We want to sell rehabilitation clinics a walking exoskeleton for people with paraplegia: a battery-powered frame worn on the trunk and both legs that drives hips and knees through a stored gait. The wearer balances on ordinary forearm crutches, which we buy in, and a therapist walks alongside. Think 100 a year. It's a premium product, so safety and weight come before cost, but don't waste money. We have a decent machine shop, a sewing room and an electronics bench, plus outside suppliers for sheet metal, castings, mouldings, forgings, heat treatment and coatings.

It has to fit wearers up to 100 kg, 1.60 to 1.85 m tall and 350 to 410 mm across the hips, in their own shoes, up to about 290 by 105 mm. The therapist resets it between patients with hex keys. One leg must carry 1,100 N at every step, and each driven joint must give 147 N m at peak. The fastest stride is 2.5 s for both steps. The wearer must also sit down on an armless chair and get up again, and the machine must pass an 800 mm doorway at its widest setting. Without crutches it should weigh no more than 25 kg. Supply is 48 V, 960 W at most, with at least an hour's walking on a charge.

If the power goes, or somebody hits the stop, the wearer must not collapse. The therapist must then be able to free the joints by hand, with no tools and no electricity. A paralysed foot mustn't drag its toes. The wearer can't feel a pinch or a burn, so no finger traps at the hips and knees, and nothing from a failing battery may reach them.

**Design reasoning**

**What the brief asks of the joints**

- Swing: a wearer's leg (16 kg) and the frame on it (7.5 kg) have their centre about 0.38 m below the hip. Held out level that is 23.5 × 9.81 × 0.38 = 88 N m, and 48 N m at the gait's 33°.
- Standing up: about 112 kg above the knees at a lever of 0.2 m, on two knees, is 110 N m each.
- Speed: the knee bends 53° and returns within a swing of about 1 s, so it peaks near π × 53 = 167°/s.
- Stance: 1,100 N acts under the foot, but the frame stands beside the leg. This side lever sizes the structure.

**Fitting the drives through the door**

1. *Rotary drives on the joint axes.* A ball screw along the thigh on a 60 mm crank would need 147 / (0.06 × cos 55°) = 4.3 kN at the ends of a 110° range, and would lie where the thigh must change length.
2. *Strain wave gear, size 25, 100:1.* It takes 37 mm of axial length. A planetary box for this torque is typically 100 mm or more. The machine is 714 mm wide at its widest, so that would make about 840 mm.
3. *Flat frameless motor, 70 mm.* At 70% efficiency, 0.75 N m gives 52 N m continuous and 2.1 N m gives 147 N m peak; 3,500 rpm gives 210°/s. The reducer is rated at 67 and 157 N m.
4. *One crossed roller bearing, 50 × 80 × 13, on the output.* The hip's side moment is 1,100 N × 116.5 mm = 128 N m. Two ball bearings 20 mm apart would each see 6.4 kN and lengthen the drum. The crossed rollers see about 5 kN against 20.9 kN.
5. *A spring-applied brake on each motor shaft.* 1.3 N m becomes 130 N m at the joint. A brake on the output would need the full torque and a far larger disc. Two turns of a thumb screw under the drum lift the brake's lever. Nobody can turn it and hold 130 kg, so the wearer walks in a lifting harness, which a hand-pumped hoist takes up first. We buy the harness in and deliver it with each machine, and the hoist too where a clinic has none. Both are rated for 150 kg or more, and the hoist goes along wherever the wearer walks. Neither is in the model yet.

All four drives are alike except for the hard stops, which lie just beyond the working range: −24° and 110° at the hip, −3° and 114° at the knee. A dished cover turns with each moving link and closes the nip at the stop.

**A frame that bends sideways at every step**

6. *Titanium grade 5 for hip brackets, leg bars and waist arms.* The bracket's neck is 45 × 12 mm: 1,100 × 113.5 / 1,080 mm³ = 116 MPa. The thigh bar, 40 × 12 mm with its groove, has 1,100 × 96 / 897 = 118 MPa. Screw holes raise this locally to an estimated 310 MPa. Anodised 7075 endures only 150 to 200 MPa from zero to peak; titanium about 500.
7. *Grooves on the compressed face.* Each bar's travel groove is 9.5 mm deep and saves mass there. The index holes lie in the edges, on the neutral plane.
8. *7075 for sleeves, waist guide and back plate.* The sleeves are deep channels, and guide and plate close into a box, so their stresses are lower. Their anodising is thin, because a hard coat lowers the fatigue limit. Each sleeve has a rib 3 mm high between its clamp's upper counterbores. Without it the thigh's would reach an estimated 183 MPa there and the shank's about 173; anodised 7075 may endure only 150, and a crack would drop the wearer. The rib lowers the thigh's bending stress beside the counterbores from 70 to 33 MPa, and so the local one to 183 × 33 / 70 = 86 MPa. The soles are 7075 too, and 15 mm thick: with the ankle on its stop and 1,100 N on the foot, the tab of a 12 mm sole would reach an estimated 1.1 × 180 = 198 MPa, and this one has 198 × (12 / 15)² = 127 MPa.

**Setting it to the next patient**

9. *Telescopic legs.* Thigh length is about 0.245 of stature, so 392 to 453 mm is needed; the bars give 370 to 490. Knee to floor, with shoe and sole, needs about 499 to 570 mm; they give 423 to 593. Four M5 screws clamp each bar. A dog-point screw in holes every 10 mm carries the weight even if the clamp is loose: 1,100 N on a 4 mm point is 88 MPa in shear.
10. *One waist screw with left and right threads.* It keeps the wearer central, which two separately pinned arms would leave to the therapist. Bronze nuts float in the arms, so the screw carries no weight. Four M8 screws under a gib lock the arms. A 4 mm key fits screw, gib and clamps; the thigh's index screw takes 3 mm.

**A foot that must not droop**

11. *Sprung ankles.* Motor, reducer, brake and bearing for a driven ankle weigh 1.1 kg a side at the far end of the leg. Instead, two preloaded die springs push plungers against rollers on either side of the pivot. The rear one is compressed 6 mm: 6 × 42.8 N/mm × 16 mm = 4.1 N m, against about 2 N m for a limp foot and shoe. The plungers' stems are the stops, at 18° toes up and 25° down.

**Battery, stop circuit and cables**

12. A 48 V, 12 Ah, 20 A battery lies in a backpack. One of 15 Ah would weigh 0.7 kg more, and an hour's walking takes about 8 Ah. The plate behind the wearer is pocketed but never pierced through its pockets, foam seals the shell's rim, and two vents lead gas downward.
13. The stop button drops the contactor and a run line to all drivers. Without that line the bridges open and the brakes close, even while the legs feed the bus. A 15 ohm resistor takes the returned energy.
14. One 7 mm cable runs to each drum with supply, CAN and run line. Driver and encoders sit under the cap, so no motor leads cross a joint. The cables have slack for full width and length.

**Making 100 a year**

- No piece repays an injection mould, casting die or forging die, so shapes suit mills, lathes and sheet work.
- Titanium: milled all over, with edges broken. The waist arm is cut from 50 mm plate because we don't bend this alloy; much of it becomes chips.
- Drums, hubs and shafts: turned, then milled and drilled.
- Stops and clamp plates: laser-cut, with holes finished in jigs.
- Cuffs: 7075 sheet, laser-cut and rolled. One shell turned over fits the other leg.
- Backpack shell: vacuum-formed ABS with 3° draft.
- Belt, seat sling, straps and cushion: cut, sewn and bonded.
- Bought: motors, reducers, brakes, bearings, encoders, battery, springs, connectors, lifting harnesses, hoists and crutches.

**Assembly and service**

1. Build each motor unit with shaft, wave generator, brake and encoder ring.
2. Fit bearing, fixed link, stop, hub and sleeve to the gear housing, then the reducer's cup and toothed ring. Close it with the motor unit, then add magnet, driver and cap.
3. Lay gib and arms in the waist guide, close it with the back plate, and add the width screw.
4. Mount the electrics and battery, bond the rim gasket, plug in the shell's leads and close it. The shell lifts 100 mm with its leads connected.
5. Build the feet, slide in and clamp the bars, then bolt each leg to its waist arm.
6. Fit the belt, sling and straps, route the cables at full width and length, and zero the encoders.

**Check against the brief**

| Target | Verdict |
|---|---|
| Stature 1.60 to 1.85 m | Met by the calculated lengths |
| Hips 350 to 410 mm | Met: 316 to 456 mm clear between the hip covers |
| Shoes 290 × 105 mm | Met: sole 292 × 110 mm |
| Reset with hex keys | Met: 3 and 4 mm, but the lower cushion must be pressed down to reach the gib screws |
| 100 kg wearer; 1,100 N a leg | Static strength met by calculation; fatigue to be tested |
| 147 N m peak | Not shown: 2.1 × 100 × 0.7 = 147 N m has nothing to spare, and the 70% is assumed. Measure a drive before release; if it gives less, the motor needs more peak torque |
| 2.5 s stride | Met: 210°/s against 167 |
| Chair | Met in angle: hip 108°, knee 112°, against about 90° seated. Standing up takes 110 N m a knee, under the 147 wanted; getting up on crutches is to be tested |
| 800 mm door | Met: 714 mm |
| 25 kg | **Missed:** 7.4 + 2 × 11.0 = 29.4 kg, and 30.4 with a harness of about 1 kg. Stronger brakes may add to that: would the buyer accept 31 kg? |
| 48 V, 960 W | **Missed** on a full battery: the controller allows the drives 19 A, and 19 × 54.6 V = 1,037 W. Its limit must drop to 17 A there |
| One hour | To be tested; 2 A a joint gives 12 / 8 = 1.5 h. Work out the heat as well, since a drum at 45 °C gets less current |
| Holds without power; freed by hand | **Missed:** 130 N m against 110 when standing up, by calculation, but a brake that holds a person needs half as much again, 1.5 × 110 / 100 = 1.65 N m. The model below doesn't have such brakes, and can't be released for building without them. Their size, their room among the drum's leads and any growth of the drum and of the width at the door have to be worked out, and the holding tested. Hang the wearer in the hoist before releasing; test that the harness leaves no pressure marks under belt and cuffs |
| Toes up | Met by calculation: 4.1 N m against 2 |
| Finger traps | Covers run 0.5 mm from the fixed link; to be tested |
| Burns | The drivers lower the current from 45 °C inside the drum; to be tested |
| Failing battery kept from the wearer | Closed plate and vents; to be tested |
| Cost | Not costed; to be done before release |

Weak spots:

- Four brakes, titanium links and 15 mm soles account for part of the excess mass, which stays open until the buyer answers. If the answer is no, at least 5.4 kg must come off.
- At the longest leg setting, swing needs about 53 N m for a moment, just over the continuous rating of 52 but well under the peak.
- The battery cannot feed all four joints at peak torque and gait speed together. The current for standing up has to be worked out; if it exceeds the controller's limit, the wearer must be raised more slowly.
- The backpack stands about 160 mm behind the wearer's back, so they sit forward on a chair. Test that they can't slide off an ordinary seat; if they can, clinics need an armless chair with a deeper seat, as the 58 mm battery leaves the backpack little depth to lose.

design.py (build123d, millimetres) builds the pieces and their assembly, and ends with product, the parts list, where each made piece names the folder of its shop programs. Its other words: bodies: what moves as one, the first standing still; joins: how the copies of a body hold; joints: a tree, each at 0 in the pose drawn; stops: copies that meet at the end of a range; couples: gears, screws, belts and cables; followers: pushed along until they touch; springs: their two ends; cables: drawn only; order: each copy with the way it comes from, and how far; show: about six seconds of the product at work; beside: lies by the product; slings: cloth or cord fast to two bodies; carries: the load of its use; yearly: how many are made in a year; spec: the ratings, loads, sizes and flows of such a product; drives: what moves each axis; tools: tool points with their payload; balances: it walks, flies, swims or balances; tolerances: datums, sizes and fits that matter, by piece. Part 1 of 5:

FILE: design.py
"""Lower limb walking exoskeleton: driven hips and knees, sprung ankles, adjustable waist and legs."""
import functools
import math
from collections import namedtuple

from build123d import *


# The wearer faces -x and his left side is -y. Pairs are (left, right).

# ---- skeleton and pose
THIGH, SHANK, ANKLE_HEIGHT = 430, 418, 95
HIP_FACE = 205  # centre plane to the outer face of the thigh sleeve
WIDTH_TRAVEL = (-28, 42)  # each side: 320 to 460 between the hips
THIGH_TRAVEL = (-60, 60)  # 370 to 490
SHANK_TRAVEL = (-90, 80)  # 423 to 593 from knee to floor
HIP_RANGE, KNEE_RANGE = (-21, 108), (-2, 112)  # flexion is positive
HIP_STOPS, KNEE_STOPS = (-24, 110), (-3, 114)  # hard stops
ANKLE_RANGE = (-25, 18)  # toes up is positive
TRUNK_LEAN = 4
HIP_POSE, KNEE_POSE, ANKLE_POSE = (16, 0), (12, 20), (0, 16.3)
SIDES = (-1, 1)

# ---- threads and screws
PITCH = {2.5: 0.45, 3: 0.5, 4: 0.7, 5: 0.8, 6: 1, 8: 1.25, 12: 1.75}
FINE_PITCH = 1.5  # of the glands and the spring plugs
CLEAR = {2.5: 2.7, 3: 3.4, 4: 4.5, 5: 5.5, 6: 6.6}
CAP_HEAD = {2.5: 4.5, 3: 5.5, 4: 7, 5: 8.5}  # ISO 4762
BUTTON_HEAD = {3: 5.7, 4: 7.6, 5: 9.5, 6: 10.5}  # ISO 7380
SUNK_HEAD = 2.24  # ISO 10642, times the thread
COUNTERBORE = {4: 7.5, 5: 9}
RIVET_D, RIVET_HOLE = 5, 5.2  # DIN 7340


def polar(radius, angle):
    return (radius * math.cos(math.radians(angle)), radius * math.sin(math.radians(angle)))


def bolt_circle(diameter, count, first=0):
    return [polar(diameter / 2, first + 360 * k / count) for k in range(count)]


def grid(xs, ys):
    return [(x, y) for y in ys for x in xs]


# ---- joint drive; z runs outward along the axis from the face of the moving link
DRUM_D, CAP_D, CAP_BORE, CAP_END = 110, 92, 86, 1.5
LINK_GAP, BAR_T = 0.5, 12
GEAR_FOOT, GEAR_TOP, SHOULDER_Z, CAP_FOOT, CAP_TOP = LINK_GAP + BAR_T, 46, 60, 90, 110
SHOULDER_R, CAP_R = 2, 3
RIB_W, RIB_TOP, RIB_BLEND = 28, 72, 5.5  # on top of the drum, from its shoulder to the gland
ROLLER_BORE, ROLLER_D, ROLLER_W, ROLLER_Z = 50, 80, 13, 3  # crossed roller bearing
ROLLER_TOP = ROLLER_Z + ROLLER_W
SHIM_D, SHIM_T = 62, 0.3  # one on each ring of that bearing, picked at assembly to suit the ring's measured width
ROLLER_PINCH = 0.05  # by which the seat then presses the split outer ring shut
RACE_FOOT, RACE_TOP = ROLLER_Z + ROLLER_PINCH / 2, ROLLER_TOP + SHIM_T - ROLLER_PINCH / 2
BOSS_TOP = ROLLER_Z - SHIM_T
FELT_T, FELT_SQUEEZE = 2, 0.5
BOSS_D, LIP_BORE, HUB_FOOT = 58, 70, 5
BOSS_ROOT, HUB_ROOT = 2, 0.5  # radii under a sleeve's boss and under the hub's flange, which each step bends
RATIO = 100
SPLINE_D, SPLINE_W, SPLINE_Z, SPLINE_PITCH_D = 85, 10, 40, 63.5  # strain wave set size 25
CUP_Z, CUP_BOSS_D, CUP_BOSS_T, CUP_BORE, CUP_ROOM = 18.2, 40, 5.3, 20, 66
WAVE_BORE, WAVE_HUB_D, WAVE_TOP = 11, 25, 55.2
WASHER_T = 2
GRIP_T = 0.15  # on a friction shim the cup's eight M4 screws hold 330 N m
HUB_FACE = CUP_Z - GRIP_T
HUB_TOP = CUP_Z + CUP_BOSS_T + WASHER_T
PILOT_BEARING, MAIN_BEARING = (8, 16, 5), (12, 24, 6)  # 688 and 6901
PILOT_Z, MAIN_Z = HUB_TOP - PILOT_BEARING[2], 59
PILOT_FLOAT = 0.3  # the pilot bearing slides in the hub, and comes out with the motor
CLIP_Z, CLIP_GROOVE_D, CLIP_GROOVE_W = MAIN_Z + MAIN_BEARING[2], 25.2, 1.3  # DIN 472
SEAL_BORE, SEAL_D, SEAL_W, WALL_Z, WALL_TOP = 15, 21, 3, 55.8, 58
SEAL_LEAD_D, SEAL_LEAD_L = 14, 1  # the seal's lip faces the grease, so its sleeve enters on a cone
NOSE_D, NOSE_TOP = 31, 67.7  # bearing boss inside the rotor
STATOR_D, STATOR_BORE, STATOR_L, STATOR_Z, WINDING_H = 70, 51, 10, 64, 5
WINDING_ROOM = 68
ROTOR_D, ROTOR_BORE, ROTOR_L = 49.8, 40, 14
ROTOR_TOP = STATOR_Z + (STATOR_L + ROTOR_L) / 2
SHAFT_BORE, SHAFT_SHOULDER_D, SHAFT_THREAD, SHAFT_PITCH, SHAFT_THREAD_Z = 4, 9, 10, 0.75, (33, 38.8)
KEY_W, KEY_L, KEY_DEPTH, KEY_Z = 4, 12, 2.5, 47.8  # DIN 6885 A
BRAKE_D, BRAKE_BORE, BRAKE_Z, BRAKE_TOP = 56, 15, 79.5, 94  # spring-applied: 1.3 N m, or 130 N m at the joint
BRAKE_PLATE_T, BRAKE_DISC_D = 2, 44
YOKE_T, YOKE_W, YOKE_Z, TRUNNION_D = 2, 4, 89, 3  # the brake's release lever
LEVER_W, LEVER_REACH, LEVER_FOOT, LEVER_SWING = 8, 38, 83, 2.5
RELEASE_THREAD, RELEASE_L, RELEASE_HEAD, RELEASE_Z = 6, 10, (15, 5), 82  # a thumb screw under the drum
RELEASE_TRAVEL = 2  # two turns in, its cone has lifted the lever, and the joint is free without power
SQUARE_AF, SQUARE_D, SQUARE_SPAN = 12, 15, (79, 84.5)  # on the shaft, for the brake's disc
STUB_D, STUB_BORE, STUB_BORE_Z, SHAFT_TOP = 10, 5, 55, 89.5
CARRIER_T, CARRIER_BORE, CARRIER_RIM, CARRIER_FLAT = 2.5, 39, 68, 26  # the wires rise past its flat
CARRIER_TOP, BOARD_POST_D = 99, 5  # three posts hold the driver board 2 clear of the rim
WELL_D, WELL_Z, POST_D, POST_FILLET = 82, 74.5, 9, 5.5  # the room round the brake
DISC_BORE, DISC_D, DISC_T, DISC_Z = 24, 36, 1.5, 97.5  # incremental encoder ring
READER = (3.9, 4.9, 1.6)  # SOIC-8, 0.4 above the ring
ROD_D, ROD_TOP, ROD_THREAD_L = 3, 95.5, 3  # absolute encoder
MAGNET_D, MAGNET_T, MAGNET_Z, MAGNET_SEAT, MAGNET_HOLDER_AF = 6, 2.5, 96, 2, 8
DRIVER_Z, DRIVER_D, DRIVER_FLAT, BOARD_T = 101, 85, 18, 1.6
DRIVER_PORTS = {"brake": -27, "phases": -15, "hall": 0.8, "bus": 12.4, "supply": 24}  # along the board's flat
POWER_PINS, READER_X = DRIVER_FLAT - 13, (DISC_BORE + DISC_D) / 4
GLAND_Z, GLAND_THREAD, GLAND_IN, GLAND_OUT = 81, 12, 7, 21
SPOT_D, SPOT_DEPTH = 16, 0.75  # the gland's sealing ring lies on a spot face
CAP_SCREW_ANGLES, CAP_SCREW_Z, CAP_THREAD_L = (30, 150, 270), (BRAKE_TOP + CARRIER_TOP) / 2, 6
ORING_CORD, ORING_ROOM, ORING_STEP = 1.5, 2, 1.2
ORING_STEP_D = SPLINE_D + 2 * ORING_ROOM
RING_PCD, DOWEL_D = 96, 4
STOP_BORE, STOP_T, STOP_DOWEL_D, STOP_DOWEL_L = 82, 5, 6, 24  # 147 N m press the stop's face with 55 MPa
STOP_DOWEL_SEAT = STOP_DOWEL_D - 0.02
SHROUD_T, SHROUD_WALL, SHROUD_GAP, SHROUD_SKIRT = 2, 1.5, 0.5, 8  # a dished cover turns with the sleeve over the stop
SHROUD_NOTCH, SHROUD_BOLT_PITCH, SHROUD_THREAD_L = 27, 20, 7
STOP_BOLTS, STOP_DOWELS, OTHER_BOLTS = ([polar(RING_PCD / 2, angle) for angle in angles]
                                        for angles in ((30, 60), (0, 90), (120, 150, 210, 240, 300, 330)))
RING_BOLTS, RING_DOWELS = STOP_BOLTS + OTHER_BOLTS, bolt_circle(RING_PCD, 4)[:3]  # they take a stop either way round
HUB_DOWEL = polar(8, 22.5)
CASE_BOLTS, CASE_SEAT = bolt_circle(100, 6), 55.6
SPLINE_BOLTS = bolt_circle(75, 12)
LIGHTENING, LIGHTENING_D, LIGHTENING_DEPTH = bolt_circle(95, 12, 15), 12, 26
FLANGE_HOLES, FLANGE_HOLE_D, FLANGE_HOLE_DEPTH = [spot for first in (15, 30, 45) for spot in bolt_circle(99, 6, first)], 8, 10.5
CUP_BOLTS = bolt_circle(30, 8)
HUB_BOLTS, HUB_SEAT = bolt_circle(39, 8, 22.5), 0.4
BRAKE_BOLTS, CARRIER_BOLTS = bolt_circle(50, 3, 30), [polar(38.5, angle) for angle in (15, 165, 250)]
DRIVER_BOLTS = bolt_circle(78, 2) + [polar(39, 290)]

# ---- leg links
Link = namedtuple("Link", "width length bar clamp flute")
THIGH_LINK = Link(width=66, length=240, bar=40, clamp=96, flute=70)
SHANK_LINK = Link(width=60, length=195, bar=36, clamp=50, flute=30)
LINK_T, CLAMP_PINCH, CLAMP_T, CLAMP_SEAT, SLIDE_PLAY, SLEEVE_EDGE = 17, 0.2, 6, -6.2, 0.3, 0.8
CHANNEL_FLOOR = BAR_T - LINK_T
CLAMP_BITE = CLAMP_PINCH / 2  # four M5 screws draw the plate straight onto the bar
CLAMP_BACK = LINK_T + CLAMP_T - CLAMP_BITE
CLAMP_WEB = 1  # their counterbores lie so near the channel, and leave the rest of the wall at the sleeve's edge
CLAMP_RIB = (44, 32, 3)  # length at the root, length at the top and height; it halves the stress beside the upper counterbores
POCKET_FLOOR, POCKET_RIM, POCKET_CORNER = -2.5, 6, 9  # in the floor of the channel
KNEE_FACE = HIP_FACE - LINK_T - LINK_GAP
THIGH_BAR_L = 330
SHANK_BAR_L = 358  # above the ankle
GROOVE_W, GROOVE_DEPTH, TRAVEL_PIN_D = 6, 9.5, 5  # the travel groove also lightens a bar, from the face that each step compresses
GROOVE_WALL = 5  # it stops the travel pin; below it the groove runs on as a flute
RING_POCKET_W, RING_POCKET_DEPTH, RING_POCKET_INSET = 11, 10, 13  # in a link's ring, shut by the gear housing; the inset is in degrees
RING_POCKET_POSTS = (150, 180, 210, 240, 300, 330, 360, 390)  # the holes between which they lie; toward the neck the ring is solid
TICK_PITCH, TICK_L, TICK_W, TICK_DEPTH, TICK_X = 10, 6, 1, 0.2, 11  # length scale
THUMB_AT, THUMB_L, THUMB_Z = 172, 20, CHANNEL_FLOOR - BAR_T / 2
LOCK_AT, LOCK_L = 205, 16
INDEX_THREAD, DOG_D, DOG_L = 6, 4, 3  # thumb and lock screws end in the dog point of ISO 4028
INDEX_D, INDEX_DEPTH = 4.1, 4  # it enters a hole in the bar's edge at each tick, and carries the weight
BRACKET_NECK, BRACKET_W, BRACKET_FLARE = 45, 62, (70, 88)
BRACKET_PITCH = 27
BRACKET_DOWEL_D, BRACKET_DOWEL_L, BRACKET_DOWEL_X, BRACKET_DOWEL_DEPTH = 8, 16, 16, 7  # they carry the hip's torque
BRACKET_DOWEL_ZONE, ARM_DOWEL_ZONE = 0.02, 0.04  # true position of their holes, so that both enter at once
CABLE_D = 7
CLIP_REACH = 10  # screw to cable in a P-clip
BRACKET_CLIP, BAR_CLIP, SLEEVE_CLIP = (0, 73), (0, 121), 125
MOUNT_D, MOUNT_H = 16, 5  # a clip's mount is bonded on, as a hole in a bar's face would start a crack

# ---- ankle and foot; x is rearward and y upward from the pivot
ANKLE_PLANE = KNEE_FACE - LINK_T + BAR_T / 2
PIVOT_D, EYE_BORE, EYE_D, EYE_L = 14.97, 14.93, 27, 20  # the pin is 15 f7, and is pressed into the eye with mounting paste
PIN_HEAD_D, PIN_HEAD_T, PIN_PLAY, PIN_END = 20, 2, 0.4, 1.5
PIN_GROOVE_D, PIN_GROOVE_W, PIN_CLIP_T, PIN_CLIP_BACK, PIN_CLIP_LUG, PIN_CLIP_GAP = 14.3, 1.1, 1, 2.2, 3.6, 3.3  # DIN 471
ANKLE_BUSH = (15, 17, 9, 23)  # bore, outside, length and flange; one in each cheek
FLANGE_T, ANKLE_PLAY = 1, 0.2
TONGUE_W, TONGUE_FOOT, TONGUE_TOP = 45, -10, 22
CAM_D, CAM_X, CAM_Y = 8, 16, -8  # two hardened rollers in the tongue bear on two plungers
CAMS = grid((-CAM_X, CAM_X), [CAM_Y])
PLUNGER_X, PLUNGER_D, PLUNGER_L, COLLAR_D, COLLAR_T, STEM_D, STEM_L = 14, 12, 12, 16, 3, 7.8, 32  # the stem is the ankle's stop
PLUNGER_TOP = CAM_Y - CAM_D / 2  # with the foot level, each collar rests on its shoulder
SPRING_D, SPRING_BORE = 16, 8  # ISO 10243; they hold the foot level with 4 N m, against 2 N m of a limp foot, shoe and sole
PLUG_THREAD, PLUG_L, PLUG_THREAD_L, PLUG_ACCESS = 18, 10, 16, 11  # screwed further in, a plug shortens the range
STIRRUP_W, STIRRUP_T, STIRRUP_WAIST, STIRRUP_EAR, STIRRUP_STEP = 50, 39, 23, 15, -31
SLOT_W, SLOT_FLOOR = EYE_L + 2 * FLANGE_T + ANKLE_PLAY, -19
STIRRUP_FOOT, STIRRUP_FOOT_T, STIRRUP_BOLTS = 58, 8, grid((-17, 0, 17), (-23, 23))
BAND_AT = 79
FOOT_CENTRE, TREAD_T, SOLE_T = 98, 3, 15
TAB_W, TAB_BLENDS = 54, (20, 6)  # 1100 N on the ball of the foot, with the ankle on its stop, stress the front blend with 127 MPa
SOLE_SLOT_W, SOLE_SLOTS = 22, [(-204, -128, 14), (-194, -128, -14), (-122, -58, 28), (-122, -58, 0), (-122, -64, -28),
                               (-46, 50, 24), (-4, 66, -4)]  # front end, rear end and y; under the shoe
SOLE_TOP = TREAD_T + SOLE_T
HEEL, BALL_OF_FOOT, TOE = (35, 0, 45), (-145, 0, 55), (-176, 7, 36)  # x, y inward, radius
ARCH_X, ARCH_R = -65, 100  # the heel cup ends here, and the sole begins to widen
TOE_STRAP_X, TOE_SCREW_Y = -140, 36
HEEL_SCREW_ANGLES, HEEL_SCREW_X, HEEL_THREAD_L = (-70, 0, 70), -57, 6
HEEL_NOTCH, HEEL_NOTCH_X = (86, 2 * SOLE_TOP + 2, 4), -7  # over the tab of the sole, on either side
WINDOW_ANGLE, WINDOW_SIZE, WINDOW_Z = 33, (46, 42), 48
INSTEP_ROOT, INSTEP_TILT = (0, 45), 40

# ---- waist; x is rearward and z upward from the hip axis
WAIST_Z, ARM_H, ARM_T, ARM_BEND, ARM_X = 107, 45, 10, 40, 140
ARM_Y = HIP_FACE + LINK_GAP - ARM_T / 2
ARM_NOSE, ARM_ROOT = -BRACKET_W / 2, 32
BRACKET_BOLTS = grid((-BRACKET_PITCH / 2, BRACKET_PITCH / 2), (WAIST_Z - BRACKET_PITCH / 2, WAIST_Z + BRACKET_PITCH / 2))
STAY_W, STAY_FOOT, STAY_T, STAY_TOP = 36, 44, 8, 274
STAY_SLOT = (80, 20)  # inside the belt's loop
BRACKET_DOWELS = grid((-BRACKET_DOWEL_X, BRACKET_DOWEL_X), [WAIST_Z])
GUIDE_L, GUIDE_SPAN, GUIDE_DEPTH, GUIDE_POCKET = 250, (-37, 33), 20, (124, 44, 7)
GIB_T, GIB_SCREW_L, GIB_SCREWS = 2, 12, grid((-116, -84, 84, 116), [-5.6])  # two M8 screws under a gib lock each arm
WAY_PLAY, GIB_TRAVEL, ARM_GAP = 0.6, 0.8, 0.1  # the way takes the arm with its paint, and the gib takes up the slack
WAY_FLOOR, WAY_DEPTH = -ARM_H / 2 - GIB_T - GIB_TRAVEL, ARM_T + WAY_PLAY
GUIDE_BACK = ARM_X + ARM_T / 2 + ARM_GAP
GUIDE_BOLTS = grid((-102, -70, 70, 102), (-31, 28))
END_W, END_T, END_BOLTS = 38, 5, grid([-15], (-14, 14))
NUT_W, NUT_L, NUT_Y, NUT_GAP = 22, 20, 45, 0.5
PEG_D, PEG_L, PEG_HOLE = 10, 14, 10.8  # a nut's peg floats in its arm, so the spindle carries no weight
SPINDLE_L, SPINDLE_D, SPINDLE_COLLAR_D, SPINDLE_COLLAR, JOURNAL_D, BUSH_D = 260, 12, 14, 2, 8, 10
KEY_AF, KEY_SOCKET = 4, 6  # either end of the spindle takes a hexagon key or a crank
BLOCK_W, BLOCK_SPAN, BLOCK_T, BLOCK_SCREWS = 24, (GUIDE_SPAN[0], 12), 10, (-28, -12)  # the spindle's bearings, under the backpack
GUARD_T, GUARD_BEND = 1.5, 2

# ---- backpack; seen from behind, z rearward from the back plate
PLATE_T = 5
PLATE_POCKET, PLATE_SKIN = (44, 38, 6.5), 1.5  # on the wearer's side; the skin shuts the battery off from him
PLATE_POCKET_XS = (-70.5, -23.5, 23.5, 70.5)
PLATE_POCKETS = grid(PLATE_POCKET_XS, (-41, 0, 41)) + grid(PLATE_POCKET_XS[1:3], [-108])  # about the battery's middle
PACK_W, PACK_H, PACK_DEPTH, PACK_Z, PACK_CORNER, PACK_EDGE = 260, 272, 75, 256, 24, 9
PACK_WALL, PACK_DRAFT = 2, 3
PANEL_RIM, PANEL_SINK = 17, 2
DISPLAY_WINDOW, DISPLAY_Y = (70, 70), 44
STOP_Z, STOP_HOLE = 40, 16.2
GASKET_T = 1
RIM_GASKET_W, RIM_GASKET_T = 4, 1.5  # closed-cell foam; the pillars let the shell squeeze it by a third
PORT_Z, PORT_XS, PORT_PLAY = 45, (-42, 42, -18, 18), 0.2
Socket = namedtuple("Socket", "thread flange length poles")
PACK_SOCKET, CHARGE_SOCKET, SWITCH_THREAD = Socket(15, 18, 22, 5), Socket(12, 14, 18, 2), 12  # push-pull sizes 2B and 1B
SWITCH_X, CHARGE_X, VENT_X = -72, 72, 92  # two vents lead gas from a cell downward, behind the back plate
SHELL_LIFT, LOOP_XS = 100, (-42, 62, -18, 7)  # so far the shell lifts off with its leads plugged in; where the sockets' leads turn back
PILLAR_D, PILLARS = 14, grid((-109, 109), (-110, 110))
PILLAR_L = PACK_DEPTH - PANEL_SINK - PACK_WALL
INSERT_D, INSERT_L = 5, 8
BATTERY, BATTERY_Y = (206, 140, 58), 16
HOLDER_W, HOLDER_T, HOLDER_BEND, HOLDER_FOOT, HOLDER_PLAY = 40, 2, 2.5, 18, 0.5
HOLDER_BOLTS = grid((-12, 12), (-BATTERY[0] / 2 - 13, BATTERY[0] / 2 + 13))  # beside the battery, with nothing above them
BATTERY_PAD, PAD_ROOM, PAD_Y = (HOLDER_W, 24, 3), 2, 87  # foam, squeezed by a third beside each bend of the holder
ANGLE_W, ANGLE_H, ANGLE_BOLTS = 56, 16, grid([12], (-20, 20))  # one under and one over the battery
ANGLE_X = BATTERY[1] / 2 + HOLDER_PLAY
BATTERY_PORTS = {"power": (84.4, 48), "charge": (62, 30)}  # the battery's own sockets
CONTROLLER, CONTROLLER_Y, STANDOFF_H = (122, 60), -90, 8
CONTROLLER_BOLTS, BOARD_HOLE = grid((-56, 56), (-24, 24)), 3.2
CONTROLLER_PORTS = {"battery": (-47, 11), "coil": (-52, -1), "converter": (-28, 17), "display": (0, 17), "stop": (23, 17), "thermostat": (35, 17),
                    "resistor": (46, 17), "switch": (53, -10)}
DRIVE_PORTS, BUS_PORTS = grid(PORT_XS, [-24]), grid(PORT_XS, [-14])
Unit = namedtuple("Unit", "at length width high pitch posts")  # each stands on a foot with two screws
CONTACTOR, CONVERTER = Unit((-88, -76), 30, 30, 28, 40, grid((-9, 9), (-7, 7))), Unit((-58, 108), 31, 26, 14, 40, grid((-9, 0, 9), [0]))
FUSES, CHARGE_FUSE = Unit((88, -76), 30, 16, 16, 40, grid((-9, 0, 9), [0])), Unit((88, -94), 30, 16, 16, 40, grid((-9, 9), [0]))
RESISTOR = Unit((66, 108), 52, 30, 15, 61, grid((-18, -6, 6, 18), [0]))
UNIT_FOOT, POST_H = 2, 3
UNIT_BOLTS = [(unit.at[0] + k * unit.pitch / 2, unit.at[1]) for unit in (CONTACTOR, FUSES, CHARGE_FUSE, CONVERTER, RESISTOR) for k in SIDES]
ANTENNA, ANTENNA_AT, RADIO_SOCKET = (40, 10, 1.5), (70, -112), (6, -23)

# ---- board connectors: AMASS XT30, MR30 and XT60, JST GH, PH, XH and VH; on a board, no plug fits another's socket
Connector = namedtuple("Connector", "poles pitch width thick length")
SUPPLY_CONNECTOR, PHASE_CONNECTOR = Connector(2, 5, 10.2, 5.2, 19), Connector(3, 3.5, 11.6, 5.2, 19)
HALL_CONNECTOR, BRAKE_CONNECTOR, BUS_CONNECTOR = (Connector(n, 1.25, 1.25 * n + 3.25, 4.2, 7) for n in (8, 2, 3))
BATTERY_CONNECTOR, POWER_CONNECTOR = Connector(2, 7.2, 15.6, 8, 24), Connector(2, 5, 10.2, 5.2, 16)
CONVERTER_CONNECTOR, STOP_CONNECTOR, DISPLAY_CONNECTOR = (Connector(n, 2.5, 2.5 * n + 2.4, 5.8, 10) for n in (3, 4, 8))
COIL_CONNECTOR, SWITCH_CONNECTOR = (Connector(n, 3.96, 3.96 * n, 8.5, 16.5) for n in (2, 3))
THERMOSTAT_CONNECTOR, SIGNAL_CONNECTOR = (Connector(n, 2, 2 * n + 1.9, 4.5, 8) for n in (2, 3))
SOCKET_SHARE, HEADER_PIN_HOLE, PIN_HOLE, BATTERY_PIN_HOLE = 0.7, 1.7, 1.9, 4.5

# ---- cushion: three pads that meet on one seam
Pad = namedtuple("Pad", "width bottom top thick lower_corner upper_corner edge hollow")
SEAM_X, COVER_T, HOLLOW_R = 97, 1, 230
BACK_PAD = Pad(328, -88, 354, 67, 130, 50, 30, 34)
UPPER_PAD = Pad(318, 144, 340, 46, 36, 46, 32, 0)
LOWER_PAD = Pad(310, -86, 62, 54, 110, 37, 36, 0)

# ---- bands: a strip that runs round posts (x, y, radius; negative turns right), from near to far on the right of that line
Band = namedtuple("Band", "posts near far width corner span", defaults=(0, None))
PAD_T, SHELL_T, KNEE_SHELL_T, STRAP_T, WRAP_T, BINDING = 6, 3, 4, 2, 1, 5
TAPE_T = 1  # of the hook tape, and of the loop tape
RIVET_Z, RIVET_EDGE = 16, 11
ANCHOR_PLATE, ANCHOR_PITCH, ANCHOR_SQUEEZE = (14, 52, 2), 18, 0.4  # three rivets draw a plate onto a leg strap's fixed end
TUCK_ANGLE, TUCK_L = 60, 12  # so far before the shell a pad leaves its strap, and it slides under the liner as the strap is drawn in
Cuff = namedtuple("Cuff", "shell liner strap cushion mouth")


def limb_line(front, rear, flat, ahead, wall):
    """The skin of a limb with a front and a rear radius, about one and a half times round, starting rearward on the side of the link."""
    behind, before = (flat / 2 - ahead, wall + rear, rear), (-flat / 2 - ahead, wall + front, front)
    return [(before[0], wall, 0), behind, before, behind, before]


def front_cuff(front, rear, flat, ahead, shell_t, shell_h, strap_h, tail, tapes=0):
    """A padded shell that opens like a wedge round the front of a limb, closed behind by a padded strap."""
    hard, wing = PAD_T + shell_t, 4 + 2 * RIVET_EDGE
    line, splay = limb_line(front, rear, flat, ahead, hard), 2 * math.atan((rear - front) / flat)
    mouth = flat + rear * (math.pi + splay)
    shell = (mouth, mouth + 2 * flat + front * (math.pi - splay) + wing)
    x, y, r = line[1][0], hard + rear + tapes / 2, rear + tapes / 2
    over, step = [line[0], (x, y, r), (*line[2][:2], front + tapes), line[3]], 2 * (hard + tapes)
    u, v = polar(step + 0.1, 90 + math.degrees(splay) - TUCK_ANGLE)
    under = [*over[:2], (x + u, y + v, r - step), (*line[2][:2], front - hard)]
    return Cuff(Band(line, PAD_T, hard, shell_h, 8, shell), Band(line, 0, PAD_T, shell_h + 2 * BINDING, 10, shell),
                Band(over, hard, hard + STRAP_T, strap_h, 5, (flat + wing - 2 * RIVET_EDGE, mouth + tail)),
                Band(under, shell_t, hard, strap_h + 2 * BINDING, 8, (flat + wing + 2, mouth + TUCK_L)), mouth)


def wrap(bar, bar_t, width):
    """A band that goes once round a flat bar, with its seam on the inner face."""
    x, y = bar / 2 - WRAP_T, bar_t / 2 - WRAP_T
    return Band([(-0.5, bar_t / 2, 0), *[(u, v, WRAP_T) for u, v in ((-x, y), (-x, -y), (x, -y), (x, y))], (0.5, bar_t / 2, 0)], 0, WRAP_T, width)


KNEE_CUFF, KNEE_CUFF_AT = front_cuff(50, 60, 40, 0, KNEE_SHELL_T, 70, 62, 155, 2 * TAPE_T), 93  # above the knee
SHIN_CUFF, SHIN_CUFF_AT, CALF_STRAP_AT = front_cuff(40, 54, 34, 14, SHELL_T, 130, 66, 90), 140, 111  # below the knee
TAIL_W, CALF_TAPER = 50, (0.44, 0.54)  # the calf strap's narrow tail runs through the buckle: 44 in and 46 out, for calves of 330 to 420 girth
CALF_STRAP = SHIN_CUFF.strap._replace(corner=0, width=[(share, -w / 2, w / 2) for share, w in zip((0, *CALF_TAPER, 1), 2 * [SHIN_CUFF.strap.width] + 2 * [TAIL_W])])
CALF_TAB = Band([*CALF_STRAP.posts[:2], (68, -2, -37), (112, 42, 0)], CALF_STRAP.far, CALF_STRAP.far + STRAP_T, 56, 5,
                (CALF_STRAP.span[0], CALF_STRAP.span[0] + 94))  # it doubles the strap under the rivets
BUCKLE_AT, BUCKLE_BOLT, BUCKLE_CHEEK = 17, 29, 7
CUFF_BOLT, SHIN_BOLT_AHEAD, BLOCK_SIZE = 13, 8, (48, 40, 10)
SADDLE_PLAY, SADDLE_THREAD_L, SADDLE_WINDOW = 0.1, 10, (34, 14)
KNEE_SHELL_HOLES = grid((-11, 11), (-CUFF_BOLT, CUFF_BOLT))
THIGH_LINE, THIGH_CUFF_AT, THIGH_STRAP_AT = limb_line(72, 72, 24, 0, PAD_T + SHELL_T), 192, 212  # below the hip
THIGH_SHELL = Band(THIGH_LINE, PAD_T, PAD_T + SHELL_T, 96, 10, (0, 114))  # its end passes the seat sling at full extension
THIGH_LINER = Band(THIGH_LINE, 0, PAD_T, 96 + 2 * BINDING, 10, (0, 120))
THIGH_WRAP = [(84, 71, 0), (12, 83, 72), (-12, 83, 72), (-34, -25, 6), (31, -25, 6), (12, 82, 81), (-12, 83, 76), (-34, -25, 10)]
THIGH_TURN, THIGH_TAIL, THIGH_PAD_L = 606, 320, 720  # the strap laps itself by half a turn
THIGH_HOOK_L, THIGH_FIT = 150, (-50, 150)  # all of the hook tape holds on thighs of 450 to 650 girth; 500 is drawn
THIGH_PAD = Band(THIGH_WRAP, 0, 5, 84, 10, (0, THIGH_PAD_L))
THIGH_STRAP = Band(THIGH_WRAP, 5, 7, THIGH_PAD.width - 2 * BINDING, 8, (0, THIGH_TURN + THIGH_TAIL))
PULL_LOOP, PULL_ANGLE = Band([(2, -20, 0), (12, 40, -10), (-14, -15, -46), (10, -78, -8), (2, -24, 0)], 0, -STRAP_T, 45), -10
BELT_FRONT, BELT_BEND, BELT_PAD_T = -165, 145, 3
BELT_EDGES, BELT_DROOP = (158, 261), 52
BELT_TAIL, BELT_TAPE_W, BELT_TAPE_L = 38, 80, 280  # degrees round the other half; at the greatest width 196 of the tapes still lap, and hold 1500 N
BELT_RISE = (232, 90)  # from the belt's rear end
BELT_REAR = SEAM_X - BACK_PAD.thick - BELT_PAD_T - STRAP_T
STAY_LOOP = wrap(STAY_W, STAY_T, 85)  # sewn inside the belt, round the stay
SLING_ANGLE = 35
SLING_EDGES = [(0, -98, -36), (0.05, -104, -20), (0.27, -137, -86), (0.5, -140, -88), (0.73, -137, -86), (0.95, -104, -20), (1, -98, -36)]
SLING_REACH, SLING_SIDE, SLING_BACK, SLING_NOSE = -26, 158, 158, 36
SEAT_STRAP_LINE = [(49, 88, -20), (32, 126.5, -3), (46, 121.5, -8), (24, 88, -30), (SLING_REACH + 30, -86, 30), (SLING_REACH, -132, 0)]
SEAT_LAP, SEAT_LAP_R = (32, 92), 20  # below the arm the strap's tail is box-stitched to its long leg, over 60
SEAT_STRAP_EDGES = [(50, -19, 19), (210, -80, -30), (300, -72, -32)]  # by their distance from the top of the loop
ANKLE_BAND = wrap(SHANK_LINK.bar, BAR_T, 46)
HEEL_CUP = Band([(ARCH_X, -HEEL[2], 0), HEEL, (ARCH_X, HEEL[2], 0)], 0, SHELL_T, [(0, 1, 60), (0.32, 1, 98), (0.68, 1, 98), (1, 1, 60)])
INSTEP_FLAP = Band([(48, 0, 0), (0, 56, 48), (-48, 0, 0)], 0, STRAP_T, 52, 8, (0, 170))
INSTEP_STRAP = Band([(48, 0, 0), (68, 24, -20), (0, 56, 52), (-52, 0, 0)], 0, STRAP_T, 52, 8, (0, 180))
TOE_FLAP = Band([(28, 2, 0), (44, 6, 4), (6, 20, 42), (-6, 20, 42), (-44, 6, 4)], 0, STRAP_T, 42, 4, (0, 146))
TOE_STRAP = Band([(28, 2, 0), (47, 6, 4), (6, 20, 46), (-6, 20, 46), (-47, 6, 4)], 0, STRAP_T, 42, 4, (0, 158))
CUSHION_TAB, CUSHION_TAB_AT = (25, 8, STRAP_T), (66, 215)


def lap(band, width, first, last):
    """Where loop tape lies on a band's far face."""
    return Band(band.posts, band.far, band.far + TAPE_T, width, 0, (first, last))


KNEE_LAP = lap(KNEE_CUFF.shell, 50, KNEE_CUFF.mouth + 3, KNEE_CUFF.mouth + 142)
THIGH_HOOKS = lap(THIGH_STRAP, 50, THIGH_TAIL - THIGH_HOOK_L, THIGH_TAIL)
THIGH_LAP = lap(THIGH_STRAP, 50, THIGH_HOOKS.span[0] - THIGH_FIT[1], THIGH_HOOKS.span[1] - THIGH_FIT[0])
INSTEP_LAP, TOE_LAP = lap(INSTEP_FLAP, 50, 102, 161), lap(TOE_FLAP, 38, 77, 140)
BACK_TAPE, BACK_TAPES = (25, 120, TAPE_T), grid((-106, 106), [-14])  # the cushion peels off to bare the shell's four screws

# ---- crutches
CRUTCH_TIPS = ((-784, -461), (-336, 633))
CRUTCH_GRIPS = ((-334, -325, 913), (-150, 360, 950))
CRUTCH_L, CRUTCH_COLLAR, CRUTCH_ARM, CRUTCH_KINK = 1022, 595, 246, 12

UP = (Align.CENTER, Align.CENTER, Align.MIN)
DOWN = (Align.CENTER, Align.CENTER, Align.MAX)


# ================================================================ shared features
def broken(corners):
    """Corners (r, z) or (r, z, chamfer) of a closed outline, with the chamfers worked in."""
    points = []
    for before, corner, after in zip(corners[-1:] + corners, corners, corners[1:] + corners[:1]):
        if len(corner) == 2:
            points.append(corner)
            continue
        for other in (before, after):
            share = corner[2] / math.dist(corner[:2], other[:2])
            points.append((corner[0] + (other[0] - corner[0]) * share, corner[1] + (other[1] - corner[1]) * share))
    return points


def half_section(corners, rounds=()):
    """rounds: corners (r, z, radius) of the outline that are rounded."""
    with BuildSketch(Plane.XZ) as section:
        with BuildLine():
            Polyline(*broken(corners), close=True)
        make_face()
        for r, z, radius in rounds:
            fillet(section.vertices().sort_by_distance((r, z))[0], radius)
    return section.sketch


def ring_section(bore, outside, low, high, edge=0):
    extra = (edge,) if edge else ()
    return [(bore / 2, low, *extra), (outside / 2, low, *extra), (outside / 2, high, *extra), (bore / 2, high, *extra)]


def turned(corners):
    with BuildPart() as piece:
        revolve(half_section(corners), Axis.Z)
    return piece.part


def core_depth(thread, depth):
    return depth + 3 * PITCH[thread]


def blind_hole(d, depth):
    """A drilled hole with its point, down from z = 0."""
    return turned([(0, 0), (d / 2, 0), (d / 2, -depth), (0, -depth - 0.18 * d)])


def tapped_hole(thread, depth):
    core, floor = (thread - PITCH[thread]) / 2, -core_depth(thread, depth)
    return turned([(0, 0), (thread / 2, 0), (thread / 2, -depth), (core, -depth), (core, floor), (0, floor - 0.36 * core)])


def reamed_hole(d, depth):
    core = d / 2 - 0.1
    return turned([(0, 0), (d / 2, 0), (d / 2, -depth), (core, -depth), (core, -depth - 1), (0, -depth - 1 - 0.36 * core)])


def sunk_hole(thread, depth):
    head, shank = SUNK_HEAD * thread / 2, CLEAR[thread] / 2
    return turned([(0, 0), (head, 0), (shank, shank - head), (shank, -depth), (0, -depth)])


def on_top(points, z):
    return [Location((x, y, z)) for x, y in points]


def from_below(points, z):
    return [Location((x, y, z), (180, 0, 0)) for x, y in points]


def facing(point, direction):
    return Location(Plane(point, z_dir=direction))


def radial(radius, angle, z):
    return facing((*polar(radius, angle), z), (*polar(1, angle), 0))


Run = namedtuple("Run", "x y heading length curve")


def along(run, s, right=0):
    """The point and heading s along a run, and so far to its right."""
    heading = run.heading + run.curve * s
    if run.curve:
        x = run.x + (math.sin(heading) - math.sin(run.heading)) / run.curve
        y = run.y - (math.cos(heading) - math.cos(run.heading)) / run.curve
    else:
        x, y = run.x + s * math.cos(heading), run.y + s * math.sin(heading)
    return x + right * math.sin(heading), y - right * math.cos(heading), heading


def runs(band):
    """The straights and arcs of a band."""
    whole = []
    for (x0, y0, r0), (x1, y1, r1) in zip(band.posts, band.posts[1:]):
        apart = math.hypot(x1 - x0, y1 - y0)
        heading = math.atan2(y1 - y0, x1 - x0) - math.asin((r1 - r0) / apart)
        if whole:
            x, y, last = along(whole[-1], whole[-1].length)
            whole.append(Run(x, y, last, abs(r0) * ((heading - last) * math.copysign(1, r0) % math.tau), 1 / r0))
        whole.append(Run(x0 + r0 * math.sin(heading), y0 - r0 * math.cos(heading), heading, math.sqrt(apart ** 2 - (r1 - r0) ** 2), 0))
    first, last = band.span or (0, math.inf)
    kept, s = [], 0
    for run in whole:
        a, b = max(first - s, 0), min(last - s, run.length)
        if b - a > 1e-3:
            kept.append(Run(*along(run, a), b - a, run.curve))
        s += run.length
    return kept


def band_length(band):
    return sum(run.length for run in runs(band))


def course_line(course, right=0):
    with BuildLine(mode=Mode.PRIVATE) as line:
        for run in course:
            start, middle, end = (along(run, run.length * k / 2, right)[:2] for k in range(3))
            if run.curve:
                ThreePointArc(start, middle, end)
            else:
                Line(start, end)
    return line.line


def band_edges(band, share):
    """Lower and upper edge at that share of a band's length."""
    if not isinstance(band.width, list):
        return -band.width / 2, band.width / 2
    a, b = next((a, b) for a, b in zip(band.width, band.width[1:]) if share <= b[0] + 1e-9)
    blend = (1 - math.cos(math.pi * (share - a[0]) / (b[0] - a[0]))) / 2
    return a[1] + (b[1] - a[1]) * blend, a[2] + (b[2] - a[2]) * blend


def even_band(band):
    """A band of one width, with rounded ends."""
    course = runs(band)
    ends = [(course[0], 0), (course[-1], course[-1].length)]
    with BuildPart() as strip:
        with BuildSketch():
            with BuildLine():
                add([course_line(course, band.near), course_line(course, band.far)])
                for run, s in ends:
                    Line(along(run, s, band.near)[:2], along(run, s, band.far)[:2])
            make_face()
        extrude(amount=band.width / 2, both=True)
        if band.corner:
            tips = [(*along(run, s, (band.near + band.far) / 2)[:2], z) for run, s in ends for z in band_edges(band, 0)]
            fillet([strip.edges().sort_by_distance(tip)[0] for tip in tips], band.corner)
    return strip.part


def shaped_band(band):
    """A band whose edges rise and fall along it."""
    course = runs(band)
    total, done, parts = sum(run.length for run in course), 0, []
    for run in course:
        count, sections = max(6, round(run.length / 4)), []
        for k in range(count + 1):
            s = run.length * k / count
            low, high = band_edges(band, (done + s) / total)
            near, far = along(run, s, band.near)[:2], along(run, s, band.far)[:2]
            sections.append(Wire.make_polygon([(*near, low), (*far, low), (*far, high), (*near, high)]))
        parts.append(Solid.make_loft(sections))
        done += run.length
    with BuildPart() as strip:
        add(parts)
    return strip.part


def on_band(band, s, z):
    """A place on a band's far face, s along its line; its x runs on along the band and its z points out."""
    for run in runs(band):
        if s <= run.length:
            x, y, heading = along(run, s, band.far)
            return Pos(x, y, z) * Rot(0, 0, math.degrees(heading)) * Rot(90, 0, 0)
        s -= run.length


def punched(strip, band, holes):
    """A band's strip with holes (s, z, diameter) square to its face."""
    with BuildPart() as piece:
        add(strip)
        for s, z, d in holes:
            with Locations(on_band(band, s, z)):
                Cylinder(d / 2, 3 * abs(band.far - band.near), mode=Mode.SUBTRACT)
    return piece.part


def narrower(rows, by):
    return [(share, low + by, high - by) for share, low, high in rows]


# ================================================================ joint drive, made pieces
GEAR_HOUSING = [(ROLLER_D / 2, GEAR_FOOT, 0.5), (DRUM_D / 2, GEAR_FOOT, 0.5), (DRUM_D / 2, GEAR_TOP, 0.5), (ORING_STEP_D / 2, GEAR_TOP),
                (ORING_STEP_D / 2, GEAR_TOP - ORING_STEP), (SPLINE_D / 2 + 0.01, GEAR_TOP - ORING_STEP, 0.3), (SPLINE_D / 2 + 0.01, SPLINE_Z),
                (CUP_ROOM / 2, SPLINE_Z, 0.5), (CUP_ROOM / 2, RACE_TOP, 1), (ROLLER_D / 2, RACE_TOP)]
MOTOR_HOUSING = [(SPLINE_D / 2 + 0.01, GEAR_TOP, 0.3), (DRUM_D / 2, GEAR_TOP, 0.5), (DRUM_D / 2, SHOULDER_Z), (CAP_D / 2, SHOULDER_Z),
                 (CAP_D / 2, CAP_FOOT, 0.3), (CAP_BORE / 2 - 0.05, CAP_FOOT), (CAP_BORE / 2 - 0.05, BRAKE_TOP, 0.3),
                 (STATOR_D / 2 + 0.025, BRAKE_TOP, 0.3), (STATOR_D / 2 + 0.025, STATOR_Z),
                 (WINDING_ROOM / 2, STATOR_Z), (WINDING_ROOM / 2, WALL_TOP), (NOSE_D / 2, WALL_TOP), (NOSE_D / 2, NOSE_TOP),
                 (MAIN_BEARING[1] / 2, NOSE_TOP, 0.3), (MAIN_BEARING[1] / 2, MAIN_Z), (SEAL_D / 2, MAIN_Z, 0.3), (SEAL_D / 2, WALL_Z),
                 (SPLINE_D / 2 + 0.01, WALL_Z, 1)]
MOTOR_CAP = [(CAP_BORE / 2 + ORING_ROOM, CAP_FOOT), (CAP_D / 2, CAP_FOOT, 0.3), (CAP_D / 2, CAP_TOP), (0, CAP_TOP), (0, CAP_TOP - CAP_END),
             (CAP_BORE / 2, CAP_TOP - CAP_END, 0.5), (CAP_BORE / 2, CAP_FOOT + ORING_STEP, 0.3), (CAP_BORE / 2 + ORING_ROOM, CAP_FOOT + ORING_STEP)]
OUTPUT_HUB = [(ROD_D / 2 + 0.015, HUB_FOOT), (ROLLER_BORE / 2, HUB_FOOT, 0.5), (ROLLER_BORE / 2, ROLLER_TOP), (BOSS_D / 2, ROLLER_TOP),
              (BOSS_D / 2, CUP_Z - 0.6), (ROLLER_BORE / 2 + 1, HUB_FACE), (CUP_BORE / 2 - 0.01, HUB_FACE),
              (CUP_BORE / 2 - 0.01, HUB_TOP, 0.4), (PILOT_BEARING[1] / 2 + 0.005, HUB_TOP, 0.3), (PILOT_BEARING[1] / 2 + 0.005, PILOT_Z - PILOT_FLOAT),
              (7, PILOT_Z - PILOT_FLOAT), (7, PILOT_Z - 1), (ROD_D / 2 + 0.015, PILOT_Z - 1)]

MOTOR_SHAFT = [(SHAFT_BORE / 2, PILOT_Z), (PILOT_BEARING[0] / 2 + 0.003, PILOT_Z, 0.5), (PILOT_BEARING[0] / 2 + 0.003, HUB_TOP),
               (SHAFT_SHOULDER_D / 2, HUB_TOP), (SHAFT_SHOULDER_D / 2, SHAFT_THREAD_Z[0]),
               (SHAFT_THREAD / 2, SHAFT_THREAD_Z[0] + 0.5), (SHAFT_THREAD / 2, SPLINE_Z + 0.4), (WAVE_BORE / 2 - 0.01, SPLINE_Z + 0.4, 0.25),
               (WAVE_BORE / 2 - 0.01, WAVE_TOP + 0.4), (MAIN_BEARING[0] / 2 + 0.003, WAVE_TOP + 0.4, 0.3), (MAIN_BEARING[0] / 2 + 0.003, CLIP_Z),
               (SEAL_BORE / 2, CLIP_Z), (SEAL_BORE / 2, NOSE_TOP + 0.8), (ROTOR_BORE / 2 - 0.02, NOSE_TOP + 0.8, 0.5), (ROTOR_BORE / 2 - 0.02, ROTOR_TOP),
               (ROTOR_BORE / 2 + 1.5, ROTOR_TOP), (ROTOR_BORE / 2 + 1.5, ROTOR_TOP + 1), (SQUARE_D / 2, ROTOR_TOP + 1), (SQUARE_D / 2, SQUARE_SPAN[1], 0.5),
               (STUB_D / 2, SQUARE_SPAN[1]), (STUB_D / 2, SHAFT_TOP, 0.4), (STUB_BORE / 2, SHAFT_TOP), (STUB_BORE / 2, STUB_BORE_Z),
               (SHAFT_BORE / 2, STUB_BORE_Z - 0.2)]
BRAKE_CARRIER = [(CARRIER_BORE / 2, BRAKE_TOP), (STATOR_D / 2 - 2, BRAKE_TOP), (STATOR_D / 2 - 2, BRAKE_TOP - 2), (STATOR_D / 2, BRAKE_TOP - 2, 0.3),
                 (STATOR_D / 2, BRAKE_TOP), (CAP_BORE / 2 - 0.05, BRAKE_TOP, 0.3), (CAP_BORE / 2 - 0.05, CARRIER_TOP, 0.3), (CARRIER_RIM / 2, CARRIER_TOP, 0.3),
                 (CARRIER_RIM / 2, BRAKE_TOP + CARRIER_T), (CARRIER_BORE / 2, BRAKE_TOP + CARRIER_T)]
ENCODER_HUB = [(STUB_D / 2 - 0.02, SQUARE_SPAN[1], 0.5), (BRAKE_BORE / 2 - 0.5, SQUARE_SPAN[1], 0.3), (BRAKE_BORE / 2 - 0.5, DISC_Z - 1), (READER_X, DISC_Z - 1),
               (READER_X, DISC_Z), (DISC_BORE / 2 - 0.02, DISC_Z), (DISC_BORE / 2 - 0.02, DISC_Z + 1.2, 0.3), (STUB_D / 2 + 1, DISC_Z + 1.2),
               (STUB_D / 2 + 1, SHAFT_TOP), (STUB_D / 2 - 0.02, SHAFT_TOP)]
SHAFT_RELIEF_D = SHAFT_THREAD - 1.2
SEAL_SLEEVE = [(MAIN_BEARING[0] / 2 + 0.05, WAVE_TOP), (SEAL_BORE / 2, WAVE_TOP), (SEAL_BORE / 2, MAIN_Z - SEAL_LEAD_L), (SEAL_LEAD_D / 2, MAIN_Z),
               (MAIN_BEARING[0] / 2 + 0.05, MAIN_Z, 0.2)]
CAP_SCREWS = [radial(CAP_D / 2, angle, CAP_SCREW_Z) for angle in CAP_SCREW_ANGLES]
CAP_THREADS = [radial(CAP_BORE / 2, angle, CAP_SCREW_Z) for angle in CAP_SCREW_ANGLES]
GLAND_SEAT = radial(CAP_D / 2 - SPOT_DEPTH, 90, GLAND_Z)  # upright and not leaning rearward, so that one drive fits both sides
RELEASE_SEAT = radial(CAP_D / 2, 270, RELEASE_Z)


def make_gear_housing():
    with BuildPart() as housing:
        revolve(half_section(GEAR_HOUSING), Axis.Z)
        with Locations(*on_top(SPLINE_BOLTS, SPLINE_Z), *on_top(CASE_BOLTS, GEAR_TOP)):
            add(tapped_hole(4, 12), mode=Mode.SUBTRACT)
        with Locations(*from_below(RING_BOLTS, GEAR_FOOT)):
            add(tapped_hole(5, 10), mode=Mode.SUBTRACT)
        with Locations(*from_below(RING_DOWELS, GEAR_FOOT)):
            add(reamed_hole(STOP_DOWEL_SEAT, STOP_DOWEL_L - BAR_T - STOP_T), mode=Mode.SUBTRACT)
        with Locations(*from_below(LIGHTENING, GEAR_FOOT)):
            add(blind_hole(LIGHTENING_D, LIGHTENING_DEPTH), mode=Mode.SUBTRACT)
    return housing.part


def brake_well():
    with BuildSketch(Plane.XY.offset(WELL_Z)) as well:
        Circle(WELL_D / 2)
        with Locations(*CARRIER_BOLTS):
            Circle(POST_D / 2, mode=Mode.SUBTRACT)
        fillet([corner for spot in CARRIER_BOLTS for corner in well.vertices().sort_by_distance(spot)[:2]], POST_FILLET)
    return well.sketch


def drum_rib():
    with BuildSketch(Plane.XY.offset(SHOULDER_Z)) as rib:
        Rectangle(RIB_W, DRUM_D, align=(Align.CENTER, Align.MIN))
        Circle(DRUM_D / 2 - SHOULDER_R - 0.5, mode=Mode.INTERSECT)
        fillet(rib.vertices().filter_by_position(Axis.Y, 1, DRUM_D), SHOULDER_R)
        Circle(CAP_D / 2)
        fillet([rib.vertices().sort_by_distance((k * RIB_W / 2, WELL_D / 2))[0] for k in SIDES], RIB_BLEND)
        Circle(WELL_D / 2, mode=Mode.SUBTRACT)
    return rib.sketch


def make_motor_housing():
    with BuildPart() as housing:
        revolve(half_section(MOTOR_HOUSING, [(DRUM_D / 2, SHOULDER_Z, SHOULDER_R)]), Axis.Z)
        extrude(drum_rib(), amount=RIB_TOP - SHOULDER_Z)
        with Locations((0, 0, CLIP_Z)):
            Cylinder(CLIP_GROOVE_D / 2, CLIP_GROOVE_W, align=UP, mode=Mode.SUBTRACT)
        with Locations(*on_top(CASE_BOLTS, SHOULDER_Z)):
            CounterBoreHole(CLEAR[4] / 2, COUNTERBORE[4] / 2, SHOULDER_Z - CASE_SEAT)
        with Locations(*from_below(FLANGE_HOLES, GEAR_TOP)):
            add(blind_hole(FLANGE_HOLE_D, FLANGE_HOLE_DEPTH), mode=Mode.SUBTRACT)
        extrude(brake_well(), amount=BRAKE_TOP - WELL_Z, mode=Mode.SUBTRACT)
        with Locations(*on_top(CARRIER_BOLTS, BRAKE_TOP)):
            add(tapped_hole(3, 6), mode=Mode.SUBTRACT)
        with Locations(GLAND_SEAT):
            Cylinder(SPOT_D / 2, 2, align=UP, mode=Mode.SUBTRACT)
            Cylinder(GLAND_THREAD / 2, GLAND_IN, align=DOWN, mode=Mode.SUBTRACT)
        with Locations(RELEASE_SEAT):
            Cylinder(RELEASE_THREAD / 2, RELEASE_L, align=DOWN, mode=Mode.SUBTRACT)
    return housing.part


def make_motor_cap():
    """A lid with nothing wired to it."""
    with BuildPart() as cap:
        revolve(half_section(MOTOR_CAP, [(CAP_D / 2, CAP_TOP, CAP_R)]), Axis.Z)
        with Locations(*CAP_SCREWS):
            add(sunk_hole(3, 5), mode=Mode.SUBTRACT)
    return cap.part


def make_brake_carrier():
    """Centred in the stator's bore; the brake hangs under it and the driver board stands on its posts."""
    with BuildPart() as carrier:
        revolve(half_section(BRAKE_CARRIER), Axis.Z)
        split(bisect_by=Plane.XZ.offset(-CARRIER_FLAT))
        with Locations(*on_top(BRAKE_BOLTS, BRAKE_TOP + CARRIER_T), *on_top(CARRIER_BOLTS, CARRIER_TOP)):
            add(sunk_hole(3, CARRIER_TOP - BRAKE_TOP), mode=Mode.SUBTRACT)
        with Locations(*on_top(DRIVER_BOLTS, DRIVER_Z)):
            Cylinder(BOARD_POST_D / 2, DRIVER_Z - CARRIER_TOP, align=DOWN)
            Hole(2.5 / 2)
        with Locations(*CAP_THREADS):
            add(tapped_hole(3, CAP_THREAD_L), mode=Mode.SUBTRACT)
    return carrier.part


def make_encoder_hub():
    return turned(ENCODER_HUB)


def make_output_hub():
    with BuildPart() as hub:
        revolve(half_section(OUTPUT_HUB, [(ROLLER_BORE / 2, ROLLER_TOP, HUB_ROOT)]), Axis.Z)
        with Locations(*CUP_BOLTS):
            Hole(4 / 2)
        with Locations(*HUB_BOLTS):
            Hole(5 / 2)
        with Locations(*from_below([HUB_DOWEL], HUB_FOOT)):
            add(reamed_hole(DOWEL_D, 6), mode=Mode.SUBTRACT)
    return hub.part


def make_motor_shaft():
    with BuildPart() as shaft:
        revolve(half_section(MOTOR_SHAFT), Axis.Z)
        revolve(half_section(ring_section(SHAFT_RELIEF_D, WAVE_BORE, SHAFT_THREAD_Z[1], SPLINE_Z + 0.4)), Axis.Z, mode=Mode.SUBTRACT)
        with BuildSketch(Plane.XZ.offset(KEY_DEPTH - WAVE_BORE / 2)):
            with Locations((0, KEY_Z)):
                SlotOverall(KEY_L, KEY_W, rotation=90)
        extrude(amount=-KEY_W, mode=Mode.SUBTRACT)
        with BuildSketch(Plane.XY.offset(SQUARE_SPAN[0])):
            Circle(SQUARE_D)
            Rectangle(SQUARE_AF, SQUARE_AF, mode=Mode.SUBTRACT)
        extrude(amount=SHAFT_TOP - SQUARE_SPAN[0], mode=Mode.SUBTRACT)
    return shaft.part


def make_seal_sleeve():
    return turned(SEAL_SLEEVE)


def cup_ring(thick):
    with BuildPart() as washer:
        with BuildSketch():
            Circle(CUP_BOSS_D / 2)
            Circle(CUP_BORE / 2 + 0.2, mode=Mode.SUBTRACT)
            with Locations(*CUP_BOLTS):
                Circle(CLEAR[4] / 2, mode=Mode.SUBTRACT)
        extrude(amount=thick)
    return washer.part


def make_cup_washer():
    return cup_ring(WASHER_T)


def make_output_seal():
    """A greased felt ring that wipes the sleeve's boss."""
    return tube(BOSS_D - 2 * FELT_SQUEEZE, LIP_BORE, FELT_T)


def make_encoder_rod():
    """Carries the output's angle through the hollow motor shaft to the absolute encoder."""
    with BuildPart() as rod:
        Cylinder(ROD_D / 2, ROD_TOP - HUB_FOOT, align=UP)
    return rod.part


def make_magnet_holder():
    """Unscrews from the encoder rod, so that the motor lifts off the reducer."""
    foot = ROD_TOP - ROD_THREAD_L
    with BuildPart() as holder:
        with Locations((0, 0, foot)):
            add(hexagon_nut(ROD_D, MAGNET_HOLDER_AF, MAGNET_Z + MAGNET_SEAT - foot))
        with Locations((0, 0, MAGNET_Z)):
            Cylinder(MAGNET_D / 2 + 0.05, MAGNET_SEAT, align=UP, mode=Mode.SUBTRACT)
    return holder.part


# ================================================================ leg links
def stop_outline(link, stops):
    """What a sleeve that flexes toward -x leaves of a ring; its edges land flat on both ends."""
    with BuildSketch() as outline:
        Circle(DRUM_D / 2)
        Circle(STOP_BORE / 2, mode=Mode.SUBTRACT)
        for angle in (stops[0], sum(stops) / 2, stops[1]):
            Rectangle(link.width, DRUM_D, rotation=-angle, align=(Align.CENTER, Align.MAX), mode=Mode.SUBTRACT)
        fillet(outline.vertices().filter_by(lambda corner: abs(corner.Y) > 1), 1)
    return outline.sketch


def hard_stop(link, stops):
    """Turned over, it fits the other leg."""
    with BuildPart() as stop:
        extrude(stop_outline(link, stops), amount=STOP_T / 2, both=True)
        with Locations(*STOP_BOLTS):
            Hole(CLEAR[5] / 2)
        with Locations(*STOP_DOWELS):
            Hole(STOP_DOWEL_D / 2 + 0.05)
    return stop.part


def make_hip_stop():
    return hard_stop(THIGH_LINK, HIP_STOPS)


def make_knee_stop():
    return hard_stop(SHANK_LINK, KNEE_STOPS)


SLEEVE_BACK = CLAMP_PINCH - LINK_T
SHROUD_FACE, SHROUD_R, SHROUD_CONE = SLEEVE_BACK - SHROUD_T, DRUM_D / 2 + SHROUD_GAP, -SLEEVE_BACK - SHROUD_SKIRT
SHROUD = [(0, SHROUD_FACE), (SHROUD_R + SHROUD_WALL, SHROUD_FACE, SHROUD_CONE + 1.3), (SHROUD_R + SHROUD_WALL, 0, 0.5), (SHROUD_R, 0),
          (SHROUD_R, SLEEVE_BACK, SHROUD_CONE), (0, SLEEVE_BACK)]


def wall_middle(link):
    return (link.width + link.bar) / 4


def shroud_bolts(link):
    return grid((-wall_middle(link), wall_middle(link)), (0, -SHROUD_BOLT_PITCH))


def shroud_notch(link):
    with BuildSketch() as notch:
        with Locations((0, -SHROUD_NOTCH)):
            RectangleRounded(link.width + 2 * SHROUD_GAP, DRUM_D / 3, 4, align=(Align.CENTER, Align.MAX))
    return notch.sketch


def shroud_relief(link):
    """Room for the bar, which stands proud of its sleeve."""
    with BuildSketch(Plane.XY.offset(SLEEVE_BACK)) as relief:
        RectangleRounded(link.bar + 2 * SHROUD_GAP, link.width + 4, 4)
    return relief.sketch


def shroud(link):
    """Closes the nip between a sleeve and its stop; the skirt runs 0.5 from the fixed link."""
    with BuildPart() as cover:
        revolve(half_section(SHROUD), Axis.Z)
        extrude(shroud_notch(link), amount=SHROUD_FACE, mode=Mode.SUBTRACT)
        extrude(shroud_relief(link), amount=-SHROUD_GAP, mode=Mode.SUBTRACT)
        with Locations(*from_below(shroud_bolts(link), SHROUD_FACE)):
            add(sunk_hole(3, SHROUD_T), mode=Mode.SUBTRACT)
    return cover.part


def make_hip_shroud():
    return shroud(THIGH_LINK)


def make_knee_shroud():
    return shroud(SHANK_LINK)


def clamp_centre(link):
    return link.length - link.clamp / 2


def clamp_bolts(link):
    x, y = (link.bar + SLIDE_PLAY + COUNTERBORE[5]) / 2 + CLAMP_WEB, link.clamp / 2 - 10
    return grid((-x, x), (-y, y))


def groove_span(link, length, travel):
    """The ends of a bar's groove, above the lower joint."""
    pin = length - clamp_centre(link)
    return pin + travel[0] - TRAVEL_PIN_D / 2, pin + travel[1] + TRAVEL_PIN_D / 2


def groove_outlines(link, length, travel):
    """The travel groove, and the flute below it."""
    low, high = groove_span(link, length, travel)
    with BuildSketch(Plane.XY.offset(LINK_GAP)) as outlines:
        for start, end in ((low, high), (link.flute, low - GROOVE_WALL)):
            with Locations((0, (start + end) / 2)):
                SlotOverall(end - start, GROOVE_W, rotation=90)
    return outlines.sketch


def ticks(link, length, travel):
    """The scale is read at the end of the clamp plate."""
    return [(TICK_X, length - link.length + k) for k in range(travel[0], travel[1] + 1, TICK_PITCH)]
